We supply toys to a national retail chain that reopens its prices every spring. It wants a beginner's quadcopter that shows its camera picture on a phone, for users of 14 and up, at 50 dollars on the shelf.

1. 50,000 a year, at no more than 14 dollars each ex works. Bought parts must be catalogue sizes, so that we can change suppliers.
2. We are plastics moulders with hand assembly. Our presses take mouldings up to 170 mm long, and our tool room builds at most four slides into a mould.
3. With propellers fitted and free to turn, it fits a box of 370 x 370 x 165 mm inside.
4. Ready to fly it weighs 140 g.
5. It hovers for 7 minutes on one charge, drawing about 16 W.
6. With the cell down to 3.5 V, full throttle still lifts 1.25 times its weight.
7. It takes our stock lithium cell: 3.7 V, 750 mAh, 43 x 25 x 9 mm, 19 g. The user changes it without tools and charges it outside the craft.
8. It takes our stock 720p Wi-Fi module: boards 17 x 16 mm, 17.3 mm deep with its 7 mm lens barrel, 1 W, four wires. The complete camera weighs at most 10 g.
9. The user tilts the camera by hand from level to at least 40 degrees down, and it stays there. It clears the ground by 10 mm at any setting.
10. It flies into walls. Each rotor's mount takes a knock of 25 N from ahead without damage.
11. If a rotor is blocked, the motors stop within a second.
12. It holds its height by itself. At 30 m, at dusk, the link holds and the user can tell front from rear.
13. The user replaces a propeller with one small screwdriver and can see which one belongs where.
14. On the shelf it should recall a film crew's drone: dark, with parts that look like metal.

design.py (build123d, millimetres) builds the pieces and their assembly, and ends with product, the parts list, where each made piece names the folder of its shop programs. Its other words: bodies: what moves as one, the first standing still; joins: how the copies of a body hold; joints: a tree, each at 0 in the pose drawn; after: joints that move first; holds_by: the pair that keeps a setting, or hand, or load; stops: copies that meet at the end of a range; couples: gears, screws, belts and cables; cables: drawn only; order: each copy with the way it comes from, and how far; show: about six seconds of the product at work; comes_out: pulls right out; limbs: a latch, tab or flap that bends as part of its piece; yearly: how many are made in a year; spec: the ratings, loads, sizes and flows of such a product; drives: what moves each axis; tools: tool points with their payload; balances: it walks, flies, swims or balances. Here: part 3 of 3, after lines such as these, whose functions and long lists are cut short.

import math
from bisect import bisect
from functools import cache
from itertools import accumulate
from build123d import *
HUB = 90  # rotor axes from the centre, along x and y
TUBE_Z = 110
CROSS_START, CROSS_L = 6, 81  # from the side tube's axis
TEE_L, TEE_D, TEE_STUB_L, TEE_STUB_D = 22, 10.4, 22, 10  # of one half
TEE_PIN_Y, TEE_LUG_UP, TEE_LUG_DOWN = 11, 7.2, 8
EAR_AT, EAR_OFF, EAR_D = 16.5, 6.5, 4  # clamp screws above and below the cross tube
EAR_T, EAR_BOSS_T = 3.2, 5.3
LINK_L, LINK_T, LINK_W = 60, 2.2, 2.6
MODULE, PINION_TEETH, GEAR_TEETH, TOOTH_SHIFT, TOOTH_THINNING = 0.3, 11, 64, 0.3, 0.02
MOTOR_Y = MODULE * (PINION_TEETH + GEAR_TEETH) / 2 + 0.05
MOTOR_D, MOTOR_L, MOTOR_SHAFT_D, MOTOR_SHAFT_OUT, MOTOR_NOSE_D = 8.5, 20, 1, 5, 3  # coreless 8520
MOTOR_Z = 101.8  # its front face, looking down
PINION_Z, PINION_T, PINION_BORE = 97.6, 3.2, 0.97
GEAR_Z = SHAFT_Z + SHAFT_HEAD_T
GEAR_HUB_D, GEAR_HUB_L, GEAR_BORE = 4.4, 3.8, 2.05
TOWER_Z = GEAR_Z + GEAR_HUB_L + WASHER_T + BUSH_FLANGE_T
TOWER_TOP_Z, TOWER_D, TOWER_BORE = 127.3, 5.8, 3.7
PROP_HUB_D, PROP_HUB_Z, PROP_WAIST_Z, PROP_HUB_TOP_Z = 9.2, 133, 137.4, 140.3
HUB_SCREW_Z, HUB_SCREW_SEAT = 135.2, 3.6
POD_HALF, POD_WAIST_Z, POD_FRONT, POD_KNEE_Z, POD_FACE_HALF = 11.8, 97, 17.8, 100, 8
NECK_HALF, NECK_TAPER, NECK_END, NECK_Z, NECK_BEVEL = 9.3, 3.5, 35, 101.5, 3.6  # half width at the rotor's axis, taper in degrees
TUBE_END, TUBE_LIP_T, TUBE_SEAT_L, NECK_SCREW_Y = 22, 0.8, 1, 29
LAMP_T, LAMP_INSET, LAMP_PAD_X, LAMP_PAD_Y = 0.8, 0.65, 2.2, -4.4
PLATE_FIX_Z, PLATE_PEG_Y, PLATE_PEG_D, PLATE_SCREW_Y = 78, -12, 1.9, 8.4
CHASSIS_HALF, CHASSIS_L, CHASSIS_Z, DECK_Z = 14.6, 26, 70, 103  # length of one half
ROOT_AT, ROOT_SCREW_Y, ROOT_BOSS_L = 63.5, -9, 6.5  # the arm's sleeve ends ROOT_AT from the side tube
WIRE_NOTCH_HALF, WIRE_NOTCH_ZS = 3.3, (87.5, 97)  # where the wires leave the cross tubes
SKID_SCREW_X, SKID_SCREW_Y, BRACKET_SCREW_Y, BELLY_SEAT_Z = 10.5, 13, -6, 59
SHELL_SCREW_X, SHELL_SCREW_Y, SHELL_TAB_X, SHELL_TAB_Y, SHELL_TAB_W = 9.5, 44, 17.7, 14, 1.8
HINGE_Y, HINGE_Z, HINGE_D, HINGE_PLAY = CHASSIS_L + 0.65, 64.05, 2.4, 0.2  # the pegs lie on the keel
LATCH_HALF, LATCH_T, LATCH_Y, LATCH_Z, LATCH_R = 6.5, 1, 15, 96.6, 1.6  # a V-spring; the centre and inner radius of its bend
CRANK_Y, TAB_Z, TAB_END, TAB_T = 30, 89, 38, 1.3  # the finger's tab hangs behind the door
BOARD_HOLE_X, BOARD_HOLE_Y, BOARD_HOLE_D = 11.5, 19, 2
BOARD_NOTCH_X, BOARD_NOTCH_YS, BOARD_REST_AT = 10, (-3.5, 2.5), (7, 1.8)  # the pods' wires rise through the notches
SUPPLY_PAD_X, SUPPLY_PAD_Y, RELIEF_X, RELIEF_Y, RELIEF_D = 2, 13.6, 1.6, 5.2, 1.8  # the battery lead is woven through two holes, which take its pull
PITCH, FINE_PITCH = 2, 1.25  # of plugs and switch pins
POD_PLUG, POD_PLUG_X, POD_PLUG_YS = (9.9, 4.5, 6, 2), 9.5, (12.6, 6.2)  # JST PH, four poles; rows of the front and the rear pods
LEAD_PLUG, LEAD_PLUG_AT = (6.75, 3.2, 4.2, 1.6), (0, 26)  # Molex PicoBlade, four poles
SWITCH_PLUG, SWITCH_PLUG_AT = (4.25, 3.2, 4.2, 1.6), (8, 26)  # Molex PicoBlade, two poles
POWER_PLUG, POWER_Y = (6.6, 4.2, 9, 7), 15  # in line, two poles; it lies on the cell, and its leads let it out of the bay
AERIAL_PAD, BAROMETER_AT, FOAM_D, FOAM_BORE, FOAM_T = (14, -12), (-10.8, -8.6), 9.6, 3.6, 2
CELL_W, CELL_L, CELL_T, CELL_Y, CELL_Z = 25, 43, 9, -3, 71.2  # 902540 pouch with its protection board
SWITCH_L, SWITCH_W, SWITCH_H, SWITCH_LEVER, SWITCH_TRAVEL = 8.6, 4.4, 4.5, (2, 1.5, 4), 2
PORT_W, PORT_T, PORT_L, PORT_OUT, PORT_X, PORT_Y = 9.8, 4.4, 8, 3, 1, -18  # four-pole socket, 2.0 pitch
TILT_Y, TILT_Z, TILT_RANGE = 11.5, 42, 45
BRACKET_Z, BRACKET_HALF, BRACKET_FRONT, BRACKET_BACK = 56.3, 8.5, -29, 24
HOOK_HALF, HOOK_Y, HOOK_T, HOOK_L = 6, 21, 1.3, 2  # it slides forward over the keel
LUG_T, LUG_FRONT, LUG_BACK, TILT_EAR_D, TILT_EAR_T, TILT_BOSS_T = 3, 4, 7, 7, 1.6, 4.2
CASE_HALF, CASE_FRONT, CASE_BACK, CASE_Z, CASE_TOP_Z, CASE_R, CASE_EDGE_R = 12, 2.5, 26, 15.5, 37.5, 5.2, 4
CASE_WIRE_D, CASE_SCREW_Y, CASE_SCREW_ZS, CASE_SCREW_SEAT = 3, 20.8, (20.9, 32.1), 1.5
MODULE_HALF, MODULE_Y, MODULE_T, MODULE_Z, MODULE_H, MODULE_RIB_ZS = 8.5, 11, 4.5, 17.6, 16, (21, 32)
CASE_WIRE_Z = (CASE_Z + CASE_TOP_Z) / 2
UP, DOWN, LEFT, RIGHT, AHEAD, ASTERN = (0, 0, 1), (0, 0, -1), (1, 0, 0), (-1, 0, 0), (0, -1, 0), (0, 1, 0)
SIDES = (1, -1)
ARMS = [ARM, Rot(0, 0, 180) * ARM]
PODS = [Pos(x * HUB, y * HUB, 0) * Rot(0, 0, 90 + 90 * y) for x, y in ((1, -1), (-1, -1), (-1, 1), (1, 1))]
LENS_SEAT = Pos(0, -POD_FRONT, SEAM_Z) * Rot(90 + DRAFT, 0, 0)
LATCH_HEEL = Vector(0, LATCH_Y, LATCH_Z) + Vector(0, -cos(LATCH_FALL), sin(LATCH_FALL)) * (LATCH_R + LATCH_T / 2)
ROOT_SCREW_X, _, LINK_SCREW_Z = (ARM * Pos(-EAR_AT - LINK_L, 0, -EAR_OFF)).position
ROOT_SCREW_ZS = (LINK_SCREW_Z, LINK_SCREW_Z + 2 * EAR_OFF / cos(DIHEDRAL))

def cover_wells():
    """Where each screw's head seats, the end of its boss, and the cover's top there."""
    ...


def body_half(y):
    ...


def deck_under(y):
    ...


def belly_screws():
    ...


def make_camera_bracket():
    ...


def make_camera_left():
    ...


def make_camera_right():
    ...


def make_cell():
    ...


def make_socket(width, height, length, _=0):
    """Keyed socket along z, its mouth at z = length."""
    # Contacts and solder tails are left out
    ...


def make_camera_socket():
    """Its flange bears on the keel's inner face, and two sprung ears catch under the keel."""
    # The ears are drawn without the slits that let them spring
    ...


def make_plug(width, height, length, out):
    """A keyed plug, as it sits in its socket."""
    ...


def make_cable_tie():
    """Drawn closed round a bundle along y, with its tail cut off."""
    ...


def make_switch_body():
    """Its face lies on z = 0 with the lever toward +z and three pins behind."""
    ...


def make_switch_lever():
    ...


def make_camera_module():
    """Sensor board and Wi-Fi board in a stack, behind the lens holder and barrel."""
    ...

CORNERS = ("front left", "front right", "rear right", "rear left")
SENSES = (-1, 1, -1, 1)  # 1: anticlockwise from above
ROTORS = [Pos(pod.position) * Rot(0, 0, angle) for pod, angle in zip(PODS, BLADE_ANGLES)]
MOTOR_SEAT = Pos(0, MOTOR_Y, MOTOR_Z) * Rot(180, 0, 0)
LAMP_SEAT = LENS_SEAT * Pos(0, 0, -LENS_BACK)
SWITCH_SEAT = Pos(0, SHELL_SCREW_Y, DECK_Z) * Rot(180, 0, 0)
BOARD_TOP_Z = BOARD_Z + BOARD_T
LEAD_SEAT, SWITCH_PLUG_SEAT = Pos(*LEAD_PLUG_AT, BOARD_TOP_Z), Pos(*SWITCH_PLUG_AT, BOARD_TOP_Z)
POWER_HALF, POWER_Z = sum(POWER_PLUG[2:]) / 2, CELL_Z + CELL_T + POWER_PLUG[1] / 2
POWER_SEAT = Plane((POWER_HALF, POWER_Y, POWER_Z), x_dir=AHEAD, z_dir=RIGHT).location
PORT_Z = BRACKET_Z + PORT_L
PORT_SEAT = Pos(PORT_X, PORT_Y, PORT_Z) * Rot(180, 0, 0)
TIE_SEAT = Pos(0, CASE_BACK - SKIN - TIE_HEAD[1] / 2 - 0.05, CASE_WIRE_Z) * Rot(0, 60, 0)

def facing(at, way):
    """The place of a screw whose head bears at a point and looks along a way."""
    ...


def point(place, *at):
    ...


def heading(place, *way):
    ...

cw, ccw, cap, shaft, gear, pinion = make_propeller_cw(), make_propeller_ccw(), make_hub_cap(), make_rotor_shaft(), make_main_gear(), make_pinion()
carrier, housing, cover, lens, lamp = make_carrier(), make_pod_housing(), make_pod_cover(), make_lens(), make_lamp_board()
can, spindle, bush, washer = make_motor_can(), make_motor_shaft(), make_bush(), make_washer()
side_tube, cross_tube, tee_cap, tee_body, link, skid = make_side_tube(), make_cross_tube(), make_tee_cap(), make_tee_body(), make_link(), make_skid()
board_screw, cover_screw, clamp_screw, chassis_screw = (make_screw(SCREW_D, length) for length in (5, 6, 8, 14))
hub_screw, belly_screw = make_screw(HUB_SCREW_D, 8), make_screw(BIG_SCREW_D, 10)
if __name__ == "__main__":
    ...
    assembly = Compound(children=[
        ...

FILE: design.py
        LEAD_SEAT * make_socket(*LEAD_PLUG),  # Lead socket-1
        LEAD_SEAT * make_plug(*LEAD_PLUG),  # Lead plug-1
        SWITCH_PLUG_SEAT * make_socket(*SWITCH_PLUG),  # Switch socket-1
        SWITCH_PLUG_SEAT * make_plug(*SWITCH_PLUG),  # Switch plug-1
        Pos(0, CELL_Y, CELL_Z) * make_cell(),  # Cell-1
        POWER_SEAT * make_socket(*POWER_PLUG),  # Battery socket-1
        POWER_SEAT * make_plug(*POWER_PLUG),  # Battery plug-1
        SWITCH_SEAT * make_switch_body(),  # Switch body-1
        SWITCH_SEAT * make_switch_lever(),  # Switch lever-1
        *[Rot(0, 0, turn) * skid for turn in (0, 180)],  # Skid
        Pos() * make_camera_bracket(),  # Camera bracket-1
        PORT_SEAT * make_camera_socket(),  # Camera socket-1
        PORT_SEAT * make_plug(PORT_W, PORT_T, PORT_L, PORT_OUT),  # Camera plug-1
        Pos() * make_camera_left(),  # Camera left-1
        Pos() * make_camera_right(),  # Camera right-1
        Pos() * make_camera_module(),  # Camera module-1
        TIE_SEAT * make_cable_tie(),  # Cable tie-1
        *[arm * side_tube for arm in ARMS],  # Side tube
        *[arm * Pos(-CROSS_START - CROSS_L, 0, 0) * cross_tube for arm in ARMS],  # Cross tube
        *[arm * tee_cap for arm in ARMS],  # Tee cap
        *[arm * tee_body for arm in ARMS],  # Tee body
        *[arm * Pos(-EAR_AT - LINK_L / 2, 0, -EAR_OFF) * Rot(90, 0, 0) * link for arm in ARMS],  # Link
        *[pod * housing for pod in PODS],  # Pod housing
        *[pod * cover for pod in PODS],  # Pod cover
        *[pod * carrier for pod in PODS],  # Carrier
        *[pod * LENS_SEAT * lens for pod in PODS[:2]],  # Front lens
        *[pod * LENS_SEAT * lens for pod in PODS[2:]],  # Rear lens
        *[pod * LAMP_SEAT * lamp for pod in PODS],  # Lamp board
        *[pod * MOTOR_SEAT * can for pod in PODS[0::2]],  # Motor
        *[pod * MOTOR_SEAT * spindle for pod in PODS[0::2]],  # Motor shaft
        *[pod * MOTOR_SEAT * can for pod in PODS[1::2]],  # Reverse motor
        *[pod * MOTOR_SEAT * spindle for pod in PODS[1::2]],  # Reverse motor shaft
        *[pod * Pos(0, MOTOR_Y, PINION_Z) * Rot(0, 0, 90) * pinion for pod in PODS],  # Pinion
        *[pod * seat * bush for seat in (Pos(0, 0, TOWER_TOP_Z), Pos(0, 0, TOWER_Z) * Rot(180, 0, 0)) for pod in PODS],  # Bush
        *[pod * Pos(0, 0, GEAR_Z + GEAR_HUB_L) * washer for pod in PODS],  # Thrust washer
        *[pod * gear for pod in PODS],  # Main gear
        *[rotor * shaft for rotor in ROTORS],  # Rotor shaft
        *[rotor * cw for rotor in ROTORS[0::2]],  # Propeller CW
        *[rotor * ccw for rotor in ROTORS[1::2]],  # Propeller CCW
        *[rotor * Pos(0, 0, PROP_HUB_TOP_Z) * cap for rotor in ROTORS],  # Hub cap
        *[rotor * facing((0, -HUB_SCREW_SEAT, HUB_SCREW_Z), AHEAD) * hub_screw for rotor in ROTORS],  # Hub screw
        *[pod * facing(seat, UP) * cover_screw for pod in PODS for seat, *_ in cover_wells()[:2]],  # Cover screw
        *[pod * facing(cover_wells()[2][0], UP) * cover_screw for pod in PODS],  # Neck screw
        *[arm * facing((0, side * TEE_PIN_Y, TEE_LUG_UP), UP) * board_screw for arm in ARMS for side in SIDES],  # Tee screw
        *[arm * facing((-EAR_AT, -EAR_T, side * EAR_OFF), AHEAD) * clamp_screw for arm in ARMS for side in SIDES],  # Clamp screw
        *[facing((side * ROOT_SCREW_X, ROOT_SCREW_Y, z), AHEAD) * chassis_screw for side in SIDES for z in ROOT_SCREW_ZS],  # Chassis screw
        *[facing((x * BOARD_HOLE_X, y * BOARD_HOLE_Y, BOARD_TOP_Z), UP) * board_screw for x in SIDES for y in SIDES],  # Board screw
        *[facing((side * SHELL_SCREW_X, SHELL_SCREW_Y, deck_under(SHELL_SCREW_Y)), DOWN) * cover_screw for side in SIDES],  # Shell screw
        *[facing((side * body_half(PLATE_SCREW_Y), PLATE_SCREW_Y, PLATE_FIX_Z), (side, 0, 0)) * board_screw for side in SIDES],  # Plate screw
        *[facing((x, y, BELLY_SEAT_Z), DOWN) * belly_screw for x, y in belly_screws()],  # Belly screw
        *[facing((CASE_SCREW_SEAT, CASE_SCREW_Y, z), LEFT) * cover_screw for z in CASE_SCREW_ZS],  # Case screw
        facing((LUG_T / 2 + TILT_EAR_T, TILT_Y, TILT_Z), LEFT) * clamp_screw,  # Tilt screw-1
    ])


# ---------------------------------------------------------------- Wiring

MOTOR_WIRE, LEAD_WIRE, THIN_WIRE, SUPPLY_WIRE = 0.9, 0.8, 0.6, 1.4  # 26, 28, 30 and 22 AWG
LANE_X, LANE_Z = 2, 1.1  # where the four wires lie in a side tube
CAMERA_WIRES = ("orange", "white", "red", "yellow")  # ground, receive, supply, transmit


def stop(place, at, way, body="frame"):
    return [body, point(place, *at), heading(place, *way)]


def wire(diameter, colour, stops):
    return {"d": diameter, "finish": f"{colour} plastic", "through": stops}


def pin_x(pin, poles, pitch):
    return (pin - (poles + 1) / 2) * pitch


def arm_run(k, side, lift, pin):
    """From the neck of pod k through side tube, T-joint and cross tube, up through the board's notch, and over into a pin of the pod's plug."""
    pod, (x, y, _), here = PODS[k], PODS[k].position / HUB, Pos()
    arm, end, outer = ARMS[x < 0], x * y, -side * x * y
    lane, inner_end = 1.2 - 0.5 * outer, -CROSS_START - CROSS_L
    riser, row, plug_x, plug_y = BOARD_NOTCH_X + pin - 0.3, 0.7 * y - 1.5, POD_PLUG_X + pin_x(pin, 4, PITCH), POD_PLUG_YS[y > 0]
    plug_z, bend_z = BOARD_TOP_Z + sum(POD_PLUG[2:]), WIRE_NOTCH_ZS[1]
    return [*[stop(pod, (side * LANE_X, at, TUBE_Z + lift), ASTERN) for at in (TUBE_END - 0.5, NECK_END)],
            *[stop(arm, (outer * LANE_X, end * at, lift), (0, -end, 0)) for at in (TEE_L, lane + 2.8)],
            *[stop(arm, (at, end * lane, lift), RIGHT) for at in (outer * LANE_X - 2.8, inner_end + 1)],
            stop(here, (x * (1.3 + lift * 0.5), y * lane - 0.7, bend_z - 3.6), (0, -0.45, 1)),
            stop(here, (x * (4.8 + pin * 0.6), y * lane - 3, bend_z + 2.6 - pin * 0.5), (x, 0, 0.7)),
            *[stop(here, (x * riser, row, z), UP) for z in (BOARD_TOP_Z, plug_z - 1)],
            stop(here, (x * (riser + plug_x) / 2, (row + plug_y) / 2, plug_z + 4.1 - 0.7 * y), (x * (plug_x - riser), plug_y - row, 0)),
            stop(here, (x * plug_x, plug_y, plug_z), DOWN)]


def pod_wires(k):
    """Pins 1 and 2 are the motor's minus and plus, 3 and 4 the lamp's plus and minus."""
    pod, rear, wires = PODS[k], MOTOR_Z + MOTOR_L, []
    colours = ("red", "blue") if SENSES[k] < 0 else ("white", "black")
    for side, colour, pin in zip(SIDES, colours, (2, 1)):
        wires.append(wire(MOTOR_WIRE, colour, [
            stop(pod, (side * 1.2, MOTOR_Y - 0.4, rear - 0.1), (side * 0.5, -1, 0.4)), stop(pod, (side * 3, MOTOR_Y - 3.7, rear + 0.55), (side * 0.5, -1, 0)),
            stop(pod, (side * 4.6, MOTOR_Y - 6.8, rear - 3), DOWN), stop(pod, (side * 4.8, MOTOR_Y - 6.8, TUBE_Z + 3.5), DOWN),
            stop(pod, (side * 6.1, MOTOR_Y - 1.6, TUBE_Z - LANE_Z), (side * 0.1, 1, 0)), stop(pod, (side * 5.9, MOTOR_Y + 2, TUBE_Z - LANE_Z), (-side * 0.3, 1, 0)),
            *arm_run(k, side, -LANE_Z, pin)]))
    for side, colour, pin in zip(SIDES, ("red", "black"), (3, 4)):
        wires.append(wire(THIN_WIRE, colour, [
            stop(pod * LAMP_SEAT, (side * LAMP_PAD_X, LAMP_PAD_Y, 0), DOWN), stop(pod, (side * 5.4, 0, TUBE_Z + LANE_Z), (side * 0.25, 1, 0)),
            stop(pod, (side * 6.1, MOTOR_Y + 1, TUBE_Z + LANE_Z), (-side * 0.15, 1, 0)), *arm_run(k, side, LANE_Z, pin)]))
    return wires


def battery_wires():
    """The cell's own lead, and the board's pigtail; each lies in a loop beside the plug."""
    here, cell_end, bend, wires = Pos(), CELL_Y + CELL_L / 2, 3 * SUPPLY_WIRE, []
    for side, colour in zip(SIDES, ("red", "black")):
        y, x, over = POWER_Y + side * PITCH / 2, side * RELIEF_X, POWER_Z + 2 * bend
        wires.append(wire(SUPPLY_WIRE, colour, [
            stop(here, (8 + side, cell_end, CELL_Z + CELL_T / 2 + 0.3), ASTERN, "cell"), stop(here, (6.5 + side, cell_end + bend + 0.6, CELL_Z + CELL_T), (-0.6, 0, 1), "cell"),
            stop(here, (-POWER_HALF, y + 2 * bend, POWER_Z + 2), (-1, 0, -0.1), "cell"), stop(here, (-POWER_HALF - bend, y + bend, POWER_Z + 0.8), (0, -1, -0.25), "cell"),
            stop(here, (-POWER_HALF, y, POWER_Z), LEFT, "cell")]))
        wires.append(wire(SUPPLY_WIRE, colour, [
            stop(here, (POWER_HALF, y, POWER_Z), LEFT, "cell"), stop(here, (POWER_HALF + bend, y, POWER_Z + bend), UP, "cell"),
            stop(here, (POWER_HALF, y, over + 0.4), RIGHT, "cell"), stop(here, (x + 0.6, RELIEF_Y + bend, over + 0.8), (-0.2, -1, 0.2)),
            *[stop(here, (x, RELIEF_Y, z), UP) for z in (over + bend + 1, BOARD_TOP_Z)],
            stop(here, (x, (RELIEF_Y + SUPPLY_PAD_Y) / 2, BOARD_TOP_Z + bend), ASTERN), stop(here, (side * SUPPLY_PAD_X, SUPPLY_PAD_Y, BOARD_TOP_Z), DOWN)]))
    return wires


def body_wires():
    here, wires = Pos(), []
    for pin, colour in enumerate(("red", "black"), 1):
        tag, arch, x, out = (2 - pin) * PITCH, DECK_Z + SWITCH_H + 6, -pin_x(pin, 2, FINE_PITCH), sum(SWITCH_PLUG[2:])
        wires.append(wire(THIN_WIRE, colour, [stop(here, (tag, SHELL_SCREW_Y, arch - 3), UP), stop(here, (tag + 1, SHELL_SCREW_Y - 3.5, arch), (0.5, -1, 0)),
                                              stop(SWITCH_PLUG_SEAT, (x, 3, out + 3), AHEAD), stop(SWITCH_PLUG_SEAT, (x, 0, out), DOWN)]))
    for k, colour in enumerate(CAMERA_WIRES):
        n = k - (len(CAMERA_WIRES) - 1) / 2
        x, front, across, up, out = PORT_X + n * PITCH, -CHASSIS_L - 2.5, math.copysign(0.55, n), 0.55 * (-1) ** k, sum(LEAD_PLUG[2:])
        wires.append(wire(LEAD_WIRE, colour, [stop(here, (x, PORT_Y, PORT_Z), UP), stop(here, (x, PORT_Y - 3.5, PORT_Z + 3.5), AHEAD), stop(here, (x, front + 4, PORT_Z + 3.5), AHEAD),
                                              stop(here, (x, front, PORT_Z + 7.5), UP), stop(here, (x, front, BOARD_TOP_Z), UP), stop(here, (n * FINE_PITCH, front + 9, BOARD_TOP_Z + 8), ASTERN),
                                              stop(LEAD_SEAT, (n * FINE_PITCH, -4, out + 3.5), ASTERN), stop(LEAD_SEAT, (n * FINE_PITCH, 0, out), DOWN)]))
        wires.append(wire(LEAD_WIRE + 0.2, colour, [stop(here, (x, PORT_Y, BRACKET_Z - PORT_OUT), (0.4, 0, -1)), stop(here, (8.5 + n * 1.1, -14.5, 42 + n * 0.5), (0.6, 0.25, -0.8)),
                                                    stop(here, (15 + n * 0.5, -8, 31.5 + n), (0.25, 0.8, -0.5)), stop(here, (17.5, 18, 21 + n * 1.3), (0, 1, -0.15), "camera"),
                                                    stop(here, (9, CASE_BACK + 9 - n, 23 + n), (-1, 0, 0.25), "camera"), stop(here, (across, CASE_BACK + 1.5, CASE_WIRE_Z + up), AHEAD, "camera"),
                                                    stop(here, (across, MODULE_Y + MODULE_T, CASE_WIRE_Z + up), AHEAD, "camera")]))
    x, y = AERIAL_PAD  # a quarter wave, which reaches forward into the nose
    wires.append(wire(THIN_WIRE, "black", [stop(here, (x, y, BOARD_TOP_Z), UP), stop(here, (x - 1, y - 4, BOARD_TOP_Z + 3.5), (-0.3, -1, 0)), stop(here, (x - 8, y - 27, BOARD_TOP_Z - 2), (-0.3, -1, -0.4))]))
    return wires


# ---------------------------------------------------------------- Order of assembly


def copies(name, *numbers):
    return [f"{name}-{n}" for n in numbers]


def put(what, way=None, travel=20):
    what = [what] if isinstance(what, str) else what
    return {"put": what, "from": list(way), "travel": travel} if way else {"put": what}


PROPELLERS = ["Propeller CW-1", "Propeller CCW-1", "Propeller CW-2", "Propeller CCW-2"]
MOTORS = [(f"{hand}-{n}", f"{hand} shaft-{n}") for n in (1, 2) for hand in ("Motor", "Reverse motor")]
LENSES = [*copies("Front lens", 1, 2), *copies("Rear lens", 1, 2)]


def pod_steps(n):
    inward = heading(PODS[n - 1], *ASTERN)
    return [{"group": f"motor {n}", "steps": [put(list(MOTORS[n - 1])), put(f"Pinion-{n}", DOWN, 8)]},
            {"group": f"spindle {n}", "steps": [put(f"Rotor shaft-{n}"), put(f"Main gear-{n}", UP, 45), put(f"Thrust washer-{n}", UP, 42)]},
            {"group": f"drive {n}", "steps": [put(f"Carrier-{n}"), put(f"Bush-{n}", UP, 6), put(f"Bush-{n + 4}", DOWN, 6), put(f"@motor {n}", UP, 35), put(f"@spindle {n}", DOWN, 45)]},
            {"group": f"lamp {n}", "steps": [put(LENSES[n - 1]), put(f"Lamp board-{n}", inward, 5)]},
            {"group": f"pod {n}", "steps": [put(f"Pod housing-{n}"), put(f"@lamp {n}", UP), put(f"@drive {n}", UP, 25)]}]


def arm_steps(n):
    arm, pods = ARMS[n - 1], ((1, 4), (2, 3))[n - 1]
    back, forth, above = heading(arm, *ASTERN), heading(arm, *AHEAD), heading(arm, *UP)
    steps = [put(f"Side tube-{n}"), put(f"Tee cap-{n}", forth, 75), put([f"Cross tube-{n}", f"Link-{n}"], back, 12), put(f"Tee body-{n}", back, 75),
             put(copies("Clamp screw", 2 * n - 1, 2 * n), forth, 12), put(copies("Tee screw", 2 * n - 1, 2 * n), above)]
    for k in pods:
        steps += [put(f"@pod {k}", heading(PODS[k - 1], *AHEAD)), put(f"Pod cover-{k}", UP, 30), put([*copies("Cover screw", 2 * k - 1, 2 * k), f"Neck screw-{k}"], UP)]
    return {"group": f"arm {n}", "steps": steps}


# Each pod's crimped wires are drawn through the open tubes on a cord as the pod goes on, and clicked into their plug at the cross tube's end.
# The battery's pigtail comes soldered to the board, and goes down through the rear hatch. The steps leave the wires out
order = [
    *[step for n in range(1, 5) for step in pod_steps(n)], arm_steps(1), arm_steps(2),
    {"group": "camera", "steps": [put("Camera right-1"), put(["Camera module-1", "Cable tie-1"], LEFT), put("Camera left-1", LEFT), put(copies("Case screw", 1, 2), LEFT),
                                  put("Camera bracket-1", UP, 14), put("Tilt screw-1", LEFT, 12)]},
    {"group": "nose", "steps": [put("Nose-1"), put("Camera socket-1", UP, 10)]},
    put("Front chassis-1"), put("@arm 1", ASTERN, 12), put("@arm 2", ASTERN, 12), put("Rear chassis-1", ASTERN), put(copies("Chassis screw", 1, 2, 3, 4), AHEAD, 35),
    {"group": "board", "steps": [put("Flight board-1"), put([*copies("Pod socket", 1, 2, 3, 4), "Lead socket-1", "Switch socket-1", "Barometer pad-1"], UP, 8), put("Barometer lid-1", UP, 8)]},
    put(["Switch body-1", "Switch lever-1"], UP, 12), put("@board", UP), put(copies("Board screw", 1, 2, 3, 4), UP), put([*copies("Pod plug", 1, 2, 3, 4), "Switch plug-1"], UP, 10),
    {"group": "battery lead", "steps": [put("Battery socket-1"), put("Battery plug-1", RIGHT, 8)]}, put("Cell-1", ASTERN, 60), put("@battery lead", ASTERN),
    {"put": ["Battery door-1"], "turn": {"at": [0, HINGE_Y, HINGE_Z], "axis": RIGHT, "angle": 45}, "path": [[0, 0, -3], [0, 25, 0]]},
    {"group": "shell", "steps": [put("Top shell-1"), put("Tail lens-1", UP, 10)]},
    put("@nose", AHEAD, 70), put("Lead plug-1", UP, 10), put("@shell", UP, 30), put(copies("Shell screw", 1, 2), DOWN),
    put("Left plate-1", LEFT, 8), put("Right plate-1", RIGHT, 8), put("Plate screw-1", LEFT, 10), put("Plate screw-2", RIGHT, 10),
    put(copies("Skid", 1, 2), DOWN), put(copies("Belly screw", 1, 2, 3, 4), DOWN),
    {"put": ["@camera"], "path": [[0, HOOK_L + 0.2, 0], [0, 0, -10], [0, 60, 0]]}, put("Belly screw-5", DOWN), put("Camera plug-1", DOWN, 10),
    put(PROPELLERS, UP), *[put(f"Hub screw-{k + 1}", heading(rotor, *AHEAD), 12) for k, rotor in enumerate(ROTORS)], put(copies("Hub cap", 1, 2, 3, 4), UP, 8),
]

# ---------------------------------------------------------------- Product

RATIO = GEAR_TEETH / PINION_TEETH
VOLTS, SUPPLY_OHMS, LEAD_OHMS = 3.7, 0.045, 0.085  # SUPPLY: cell, plug and main MOSFET; LEAD: one motor's wires, plug, MOSFET and shunt
FREE_RPM, MOTOR_OHMS, IDLE_A, MESH_EFFICIENCY = 52000, 0.45, 0.18, 0.9
MOTOR_A, LIMIT_A, LAMP_A, CAMERA_A = 2, 3, 0.017, 0.3  # MOTOR_A: at full throttle with the propeller on; LIMIT_A: the most that the controller allows
RPM_PER_VOLT = FREE_RPM / (VOLTS - IDLE_A * MOTOR_OHMS)

ROTOR_NM_PER_A = 30 / math.pi / RPM_PER_VOLT * RATIO * MESH_EFFICIENCY
RAIL_VOLTS = VOLTS - SUPPLY_OHMS * (4 * MOTOR_A + 4 * LAMP_A + CAMERA_A)
ROTOR_RPM = RPM_PER_VOLT * (RAIL_VOLTS - MOTOR_A * (MOTOR_OHMS + LEAD_OHMS)) / RATIO
KNOCK_N = 25  # on one pod, from flying into a wall
LATCH_PRESS, CELL_FREE, DOOR_OPEN = 8.5, 135, 172.93  # degrees: latch clear of the deck, door clear of the cell, door hanging
MOTOR = f"coreless motor 8.5 x 20, shaft 1, {VOLTS} V, {FREE_RPM} rpm, {MOTOR_OHMS} ohm"
HANDS = {"Motor": f"{MOTOR}, clockwise at the shaft, red and blue leads", "Reverse motor": f"{MOTOR}, anticlockwise at the shaft, white and black leads"}
SWITCH = "miniature wired slide switch SS12, 0.1 A, body 8.6 x 4.4 without frame legs"
BATTERY_PLUG = "two-pole in-line battery plug and socket, 2.0 pitch, keyed, 9 A, 16 A in a burst"
BOARD_PLUGS = {"Pod": ("four-pole plug and board socket JST PH, 2.0 pitch, keyed, 2 A, 3 A in a burst", 0.2, 0.1),  # and the grams of socket and plug
               "Lead": ("four-pole plug and board socket Molex PicoBlade, 1.25 pitch, keyed, 1 A", 0.08, 0.04),
               "Switch": ("two-pole plug and board socket Molex PicoBlade, 1.25 pitch, keyed, 1 A", 0.05, 0.02)}
CAMERA_PLUG = "four-pole plug and snap-in socket, 2.0 pitch, keyed, 2 A"
BLACK, GREY = "#1d1e21 plastic", "#33353a plastic"


def made(name, material="ABS", finish=BLACK, folder=None):
    return {name: {"folder": folder or name.lower().replace(" ", "_"), "material": material, "finish": finish}}


product = {
    "name": "FPV toy quadcopter with camera",
    "yearly": 50000,
    "pieces": {
        **made("Front chassis"), **made("Rear chassis"), **made("Nose", "PP"), **made("Top shell", "PP"), **made("Battery door", "acetal (POM)"),
        **made("Left plate", finish="#b4b0ac paint"), **made("Right plate", finish="#b4b0ac paint"),
        **made("Skid", "PP"), **made("Camera bracket"), **made("Camera left", "PP"), **made("Camera right", "PP"),
        **made("Side tube", "aluminium 6063-T6", "aluminium"), **made("Cross tube", "aluminium 6063-T6", "aluminium"),
        **made("Tee cap"), **made("Tee body"), **made("Link", finish="#8e8f90 plastic"),
        **made("Pod housing", "PP", GREY), **made("Pod cover", "PP", GREY), **made("Carrier", "PA6"),
        **made("Front lens", "PC", "#ee2a22 plastic", "lens"), **made("Rear lens", "PC", "#22a04a plastic", "lens"), **made("Tail lens", "PC", "#22a04a plastic"),
        **made("Pinion", "PA6", "white plastic"), **made("Main gear", "acetal (POM)", "white plastic"),
        **made("Rotor shaft", "bolt steel 23MnB4", "nickel"),
        **made("Propeller CW", "PP", "#4a4c52 plastic"), **made("Propeller CCW", "PP", "#4a4c52 plastic"), **made("Hub cap", "PP"),
        **made("Flight board", "FR4", "red"), **made("Lamp board", "FR4", "white"), **made("Barometer pad", "foam", "black foam"), **made("Barometer lid", "foam", "black foam"),
        **{hand: {"bought": motor, "material": "steel, nickel plated", "finish": "nickel", "grams": 5.47} for hand, motor in HANDS.items()},
        **{f"{hand} shaft": {"bought": motor, "material": "stainless steel", "finish": "steel", "grams": 0.18} for hand, motor in HANDS.items()},
        **{f"{use} {half}": {"bought": pair, "material": "PA6", "finish": "white plastic", "grams": grams} for use, (pair, *masses) in BOARD_PLUGS.items() for half, grams in zip(("socket", "plug"), masses)},
        "Bush": {"bought": "flanged sintered bush 2 x 4 x 3, flange 5 x 0.6", "material": "sintered bronze, oil-soaked", "finish": "bronze", "grams": 0.21},
        "Thrust washer": {"bought": "shim ring 2 x 4 x 0.3, steel", "material": "steel", "finish": "steel", "grams": 0.02},
        "Cell": {"bought": "lithium polymer pouch cell 902540, 3.7 V, 750 mAh, 25 C, with protection board, thermistor and pull tab", "material": "foil pouch, lithium polymer", "finish": "silver foil", "grams": 19},
        "Battery socket": {"bought": BATTERY_PLUG, "material": "PA6", "finish": "white plastic", "grams": 0.3},
        "Battery plug": {"bought": BATTERY_PLUG, "material": "PA6", "finish": "white plastic", "grams": 0.2},
        "Camera socket": {"bought": CAMERA_PLUG, "material": "PA6", "finish": "black plastic", "grams": 0.3},
        "Camera plug": {"bought": CAMERA_PLUG, "material": "PA6", "finish": "#8d949c plastic", "grams": 0.2},
        "Switch body": {"bought": SWITCH, "material": "zinc steel", "finish": "zinc steel", "grams": 0.37},
        "Switch lever": {"bought": SWITCH, "material": "pom", "finish": "black plastic", "grams": 0.04},
        "Camera module": {"bought": "720p Wi-Fi camera module with lens and aerial, 3.7 V 1 W", "material": "circuit boards, plastic lens", "finish": "black plastic", "grams": 4},
        "Cable tie": {"bought": "small nylon tie strap, 2.5 wide, tail cut off", "material": "pa66", "finish": "natural white nylon", "grams": 0.12},
        "Hub screw": {"bought": "TAPPING 1.2x8"},
        "Belly screw": {"bought": "TAPPING 2.3x10"},
        **{name: {"bought": "TAPPING 1.7x5"} for name in ("Board screw", "Plate screw")},
        "Tee screw": {"bought": "TAPPING 1.7x5", "finish": "blackened steel"},
        **{name: {"bought": "TAPPING 1.7x6", "finish": "blackened steel"} for name in ("Cover screw", "Neck screw", "Shell screw", "Case screw")},
        **{name: {"bought": "TAPPING 1.7x8", "finish": "blackened steel"} for name in ("Clamp screw", "Tilt screw")},
        "Chassis screw": {"bought": "TAPPING 1.7x14"},
    },
    "bodies": {
        "frame": ["Front chassis-1"],
        # The thrust washers lie loose on their shafts, and are taken to turn with them
        **{f"{corner} rotor": [PROPELLERS[n - 1], f"Hub cap-{n}", f"Hub screw-{n}", f"Rotor shaft-{n}", f"Main gear-{n}", f"Thrust washer-{n}"] for n, corner in enumerate(CORNERS, 1)},
        **{f"{corner} armature": [MOTORS[n - 1][1], f"Pinion-{n}"] for n, corner in enumerate(CORNERS, 1)},
        "camera": ["Camera left-1", "Camera right-1", "Camera module-1", "Cable tie-1", "Case screw-1", "Case screw-2", "Tilt screw-1"],
        "door": ["Battery door-1"],
        "switch lever": ["Switch lever-1"],
        "cell": ["Cell-1", "Battery socket-1", "Battery plug-1"],  # plug and socket ride out on the cell, and are parted when it is half out
    },
    "joins": [
        *[[f"{a}-{n}", f"{b}-{n}", "press"] for a, b in (("Main gear", "Rotor shaft"), ("Bush", "Carrier")) for n in range(1, 5)],
        *[join for n, (can, spindle) in enumerate(MOTORS, 1) for join in ([f"Pinion-{n}", spindle, "press"], [can, f"Carrier-{n}", "press"])],
        *[[f"Bush-{n + 4}", f"Carrier-{n}", "press"] for n in range(1, 5)],
        *[[f"Hub cap-{n}", propeller, "press"] for n, propeller in enumerate(PROPELLERS, 1)],
        *[[f"Cross tube-{n}", clamp, "clamp"] for n in (1, 2) for clamp in (f"Tee cap-{n}", f"Tee body-{n}", "Front chassis-1", "Rear chassis-1")],
        ["Battery socket-1", "Cell-1", "rests"], ["Camera socket-1", "Nose-1", "snap"], ["Tail lens-1", "Top shell-1", "press"],
        ["Barometer pad-1", "Flight board-1", "glue"], ["Barometer lid-1", "Barometer pad-1", "glue"],
        *[[socket, "Flight board-1", "solder"] for socket in (*copies("Pod socket", 1, 2, 3, 4), "Lead socket-1", "Switch socket-1")],
    ],
    "joints": [
        *[{"name": f"{corner} rotor", "type": "hinge", "on": "frame", "moves": f"{corner} rotor", "at": point(pod, 0, 0, TUBE_Z), "axis": [0, 0, sense]} for corner, pod, sense in zip(CORNERS, PODS, SENSES)],
        *[{"name": f"{corner} motor", "type": "hinge", "on": "frame", "moves": f"{corner} armature", "at": point(pod, 0, MOTOR_Y, TUBE_Z), "axis": [0, 0, sense]} for corner, pod, sense in zip(CORNERS, PODS, SENSES)],
        {"name": "camera tilt", "type": "hinge", "on": "frame", "moves": "camera", "at": [0, TILT_Y, TILT_Z], "axis": LEFT, "range": [0, TILT_RANGE], "holds_by": ["Camera left-1", "Camera bracket-1"]},
        {"name": "door", "type": "hinge", "on": "frame", "moves": "door", "at": [0, HINGE_Y, HINGE_Z], "axis": RIGHT, "range": [0, DOOR_OPEN], "after": {"latch": LATCH_PRESS}, "holds_by": ["latch", "Rear chassis-1"]},
        {"name": "cell", "type": "slide", "on": "frame", "moves": "cell", "at": [0, CELL_Y, CELL_Z], "axis": ASTERN, "range": [0, 2 * CHASSIS_L], "comes_out": True, "after": {"latch": LATCH_PRESS, "door": CELL_FREE}},
        {"name": "power", "type": "slide", "on": "frame", "moves": "switch lever", "at": [0, SHELL_SCREW_Y, DECK_Z], "axis": LEFT, "range": [0, SWITCH_TRAVEL]},
    ],
    # The latch bends along both legs of its V, and is taken as hinged at the heel
    "limbs": [{"name": "latch", "of": "Battery door-1", "box": [[-LATCH_HALF - 0.1, LATCH_HEEL.Y - LATCH_T, LATCH_HEEL.Z], [LATCH_HALF + 0.1, TAB_END + 5, TUBE_Z + 5]],
               "at": list(LATCH_HEEL), "axis": RIGHT, "range": [0, LATCH_PRESS]}],
    # The open door hangs with the latch's tab on the camera; a tilted camera stops it sooner
    "stops": [{"joint": "camera tilt", "at": at, "between": ["Camera left-1", "Camera bracket-1"]} for at in (0, TILT_RANGE)] + [{"joint": "door", "at": DOOR_OPEN, "between": ["latch", "Camera left-1"]}],
    "couples": [{"follows": f"{corner} motor", "drive": f"{corner} rotor", "ratio": -RATIO, "between": [f"Pinion-{n}", f"Main gear-{n}"]} for n, corner in enumerate(CORNERS, 1)],
    "drives": [{"joint": f"{corner} rotor", "by": list(motor), "rated": round((MOTOR_A - IDLE_A) * ROTOR_NM_PER_A, 4), "peak": round((LIMIT_A - IDLE_A) * ROTOR_NM_PER_A, 4),
                "speed": round(ROTOR_RPM * 6, -2), "brake": False} for corner, motor in zip(CORNERS, MOTORS)],
    "tools": [{"on": "Camera bracket-1", "at": [0, TILT_Y, TILT_Z], "payload_kg": 0.01}],
    "balances": True,  # it flies
    # Rails: VCELL, 3.7 V from the cell through its plug and 22 AWG leads, 5.9 A in hover and 8.4 A at full throttle, to the main MOSFET Q5.
    #   VBAT, 3.7 V behind Q5: the slide switch works Q5's gate by two thin wires and a plug, and so cuts all loads.
    #   +3V0, 60 mA from the regulator U5, which VBAT enables: controller, inertial sensor, barometer and radio.
    # Motors: 1.4 A each in hover and 2 A at full throttle, from VBAT to the low-side MOSFETs Q1 to Q4, by their own 26 AWG leads and the pods' plugs J3 to J6.
    #   The controller reads a shunt under each MOSFET, holds the current to 3 A, and stops all four if one stays there for half a second,
    #   or above half of its voltage divided by 0.535 ohm, which a blocked motor exceeds even at low throttle.
    # Lamps: 17 mA each, from VBAT through the resettable fuse F1 to the MOSFET Q6, by a 30 AWG pair along the same way. The tail's green lamp is on the board.
    # Camera: 0.3 A from VBAT through the resettable fuse F2, and a serial line, by four wires through J2 and the belly's plug. The app's stop command comes in on that line.
    # There are no brakes or encoders; the sensors are on the flight board. The last wire is the radio's aerial, and ends free.
    # The cell's own board cuts off a short, deep discharge and heat. A shrink sleeve guards each pod's wires all along the side tube, and is not drawn
    "cables": [*[cable for k in range(4) for cable in pod_wires(k)], *battery_wires(), *body_wires()],
    "order": order,
    "show": [
        {"move": {"power": SWITCH_TRAVEL}, "seconds": 0.4},
        {"light": True, "seconds": 0.4},
        {"move": {f"{corner} rotor": 720 for corner in CORNERS}, "seconds": 1.2, "steady": True},
        {"move": {**{f"{corner} rotor": 2520 for corner in CORNERS}, "camera tilt": TILT_RANGE}, "seconds": 2, "steady": True},
        {"move": {**{f"{corner} rotor": 4320 for corner in CORNERS}, "camera tilt": 0}, "seconds": 2, "steady": True},
    ],
    "spec": {"grams": 140, "volts": VOLTS, "watts": 16, "run_hours": 0.12,
             "loads": [{"on": "Pod housing-1", "newtons": KNOCK_N, "way": ASTERN, "at": point(PODS[0], 0, -POD_FRONT, POD_KNEE_Z)}]},
}
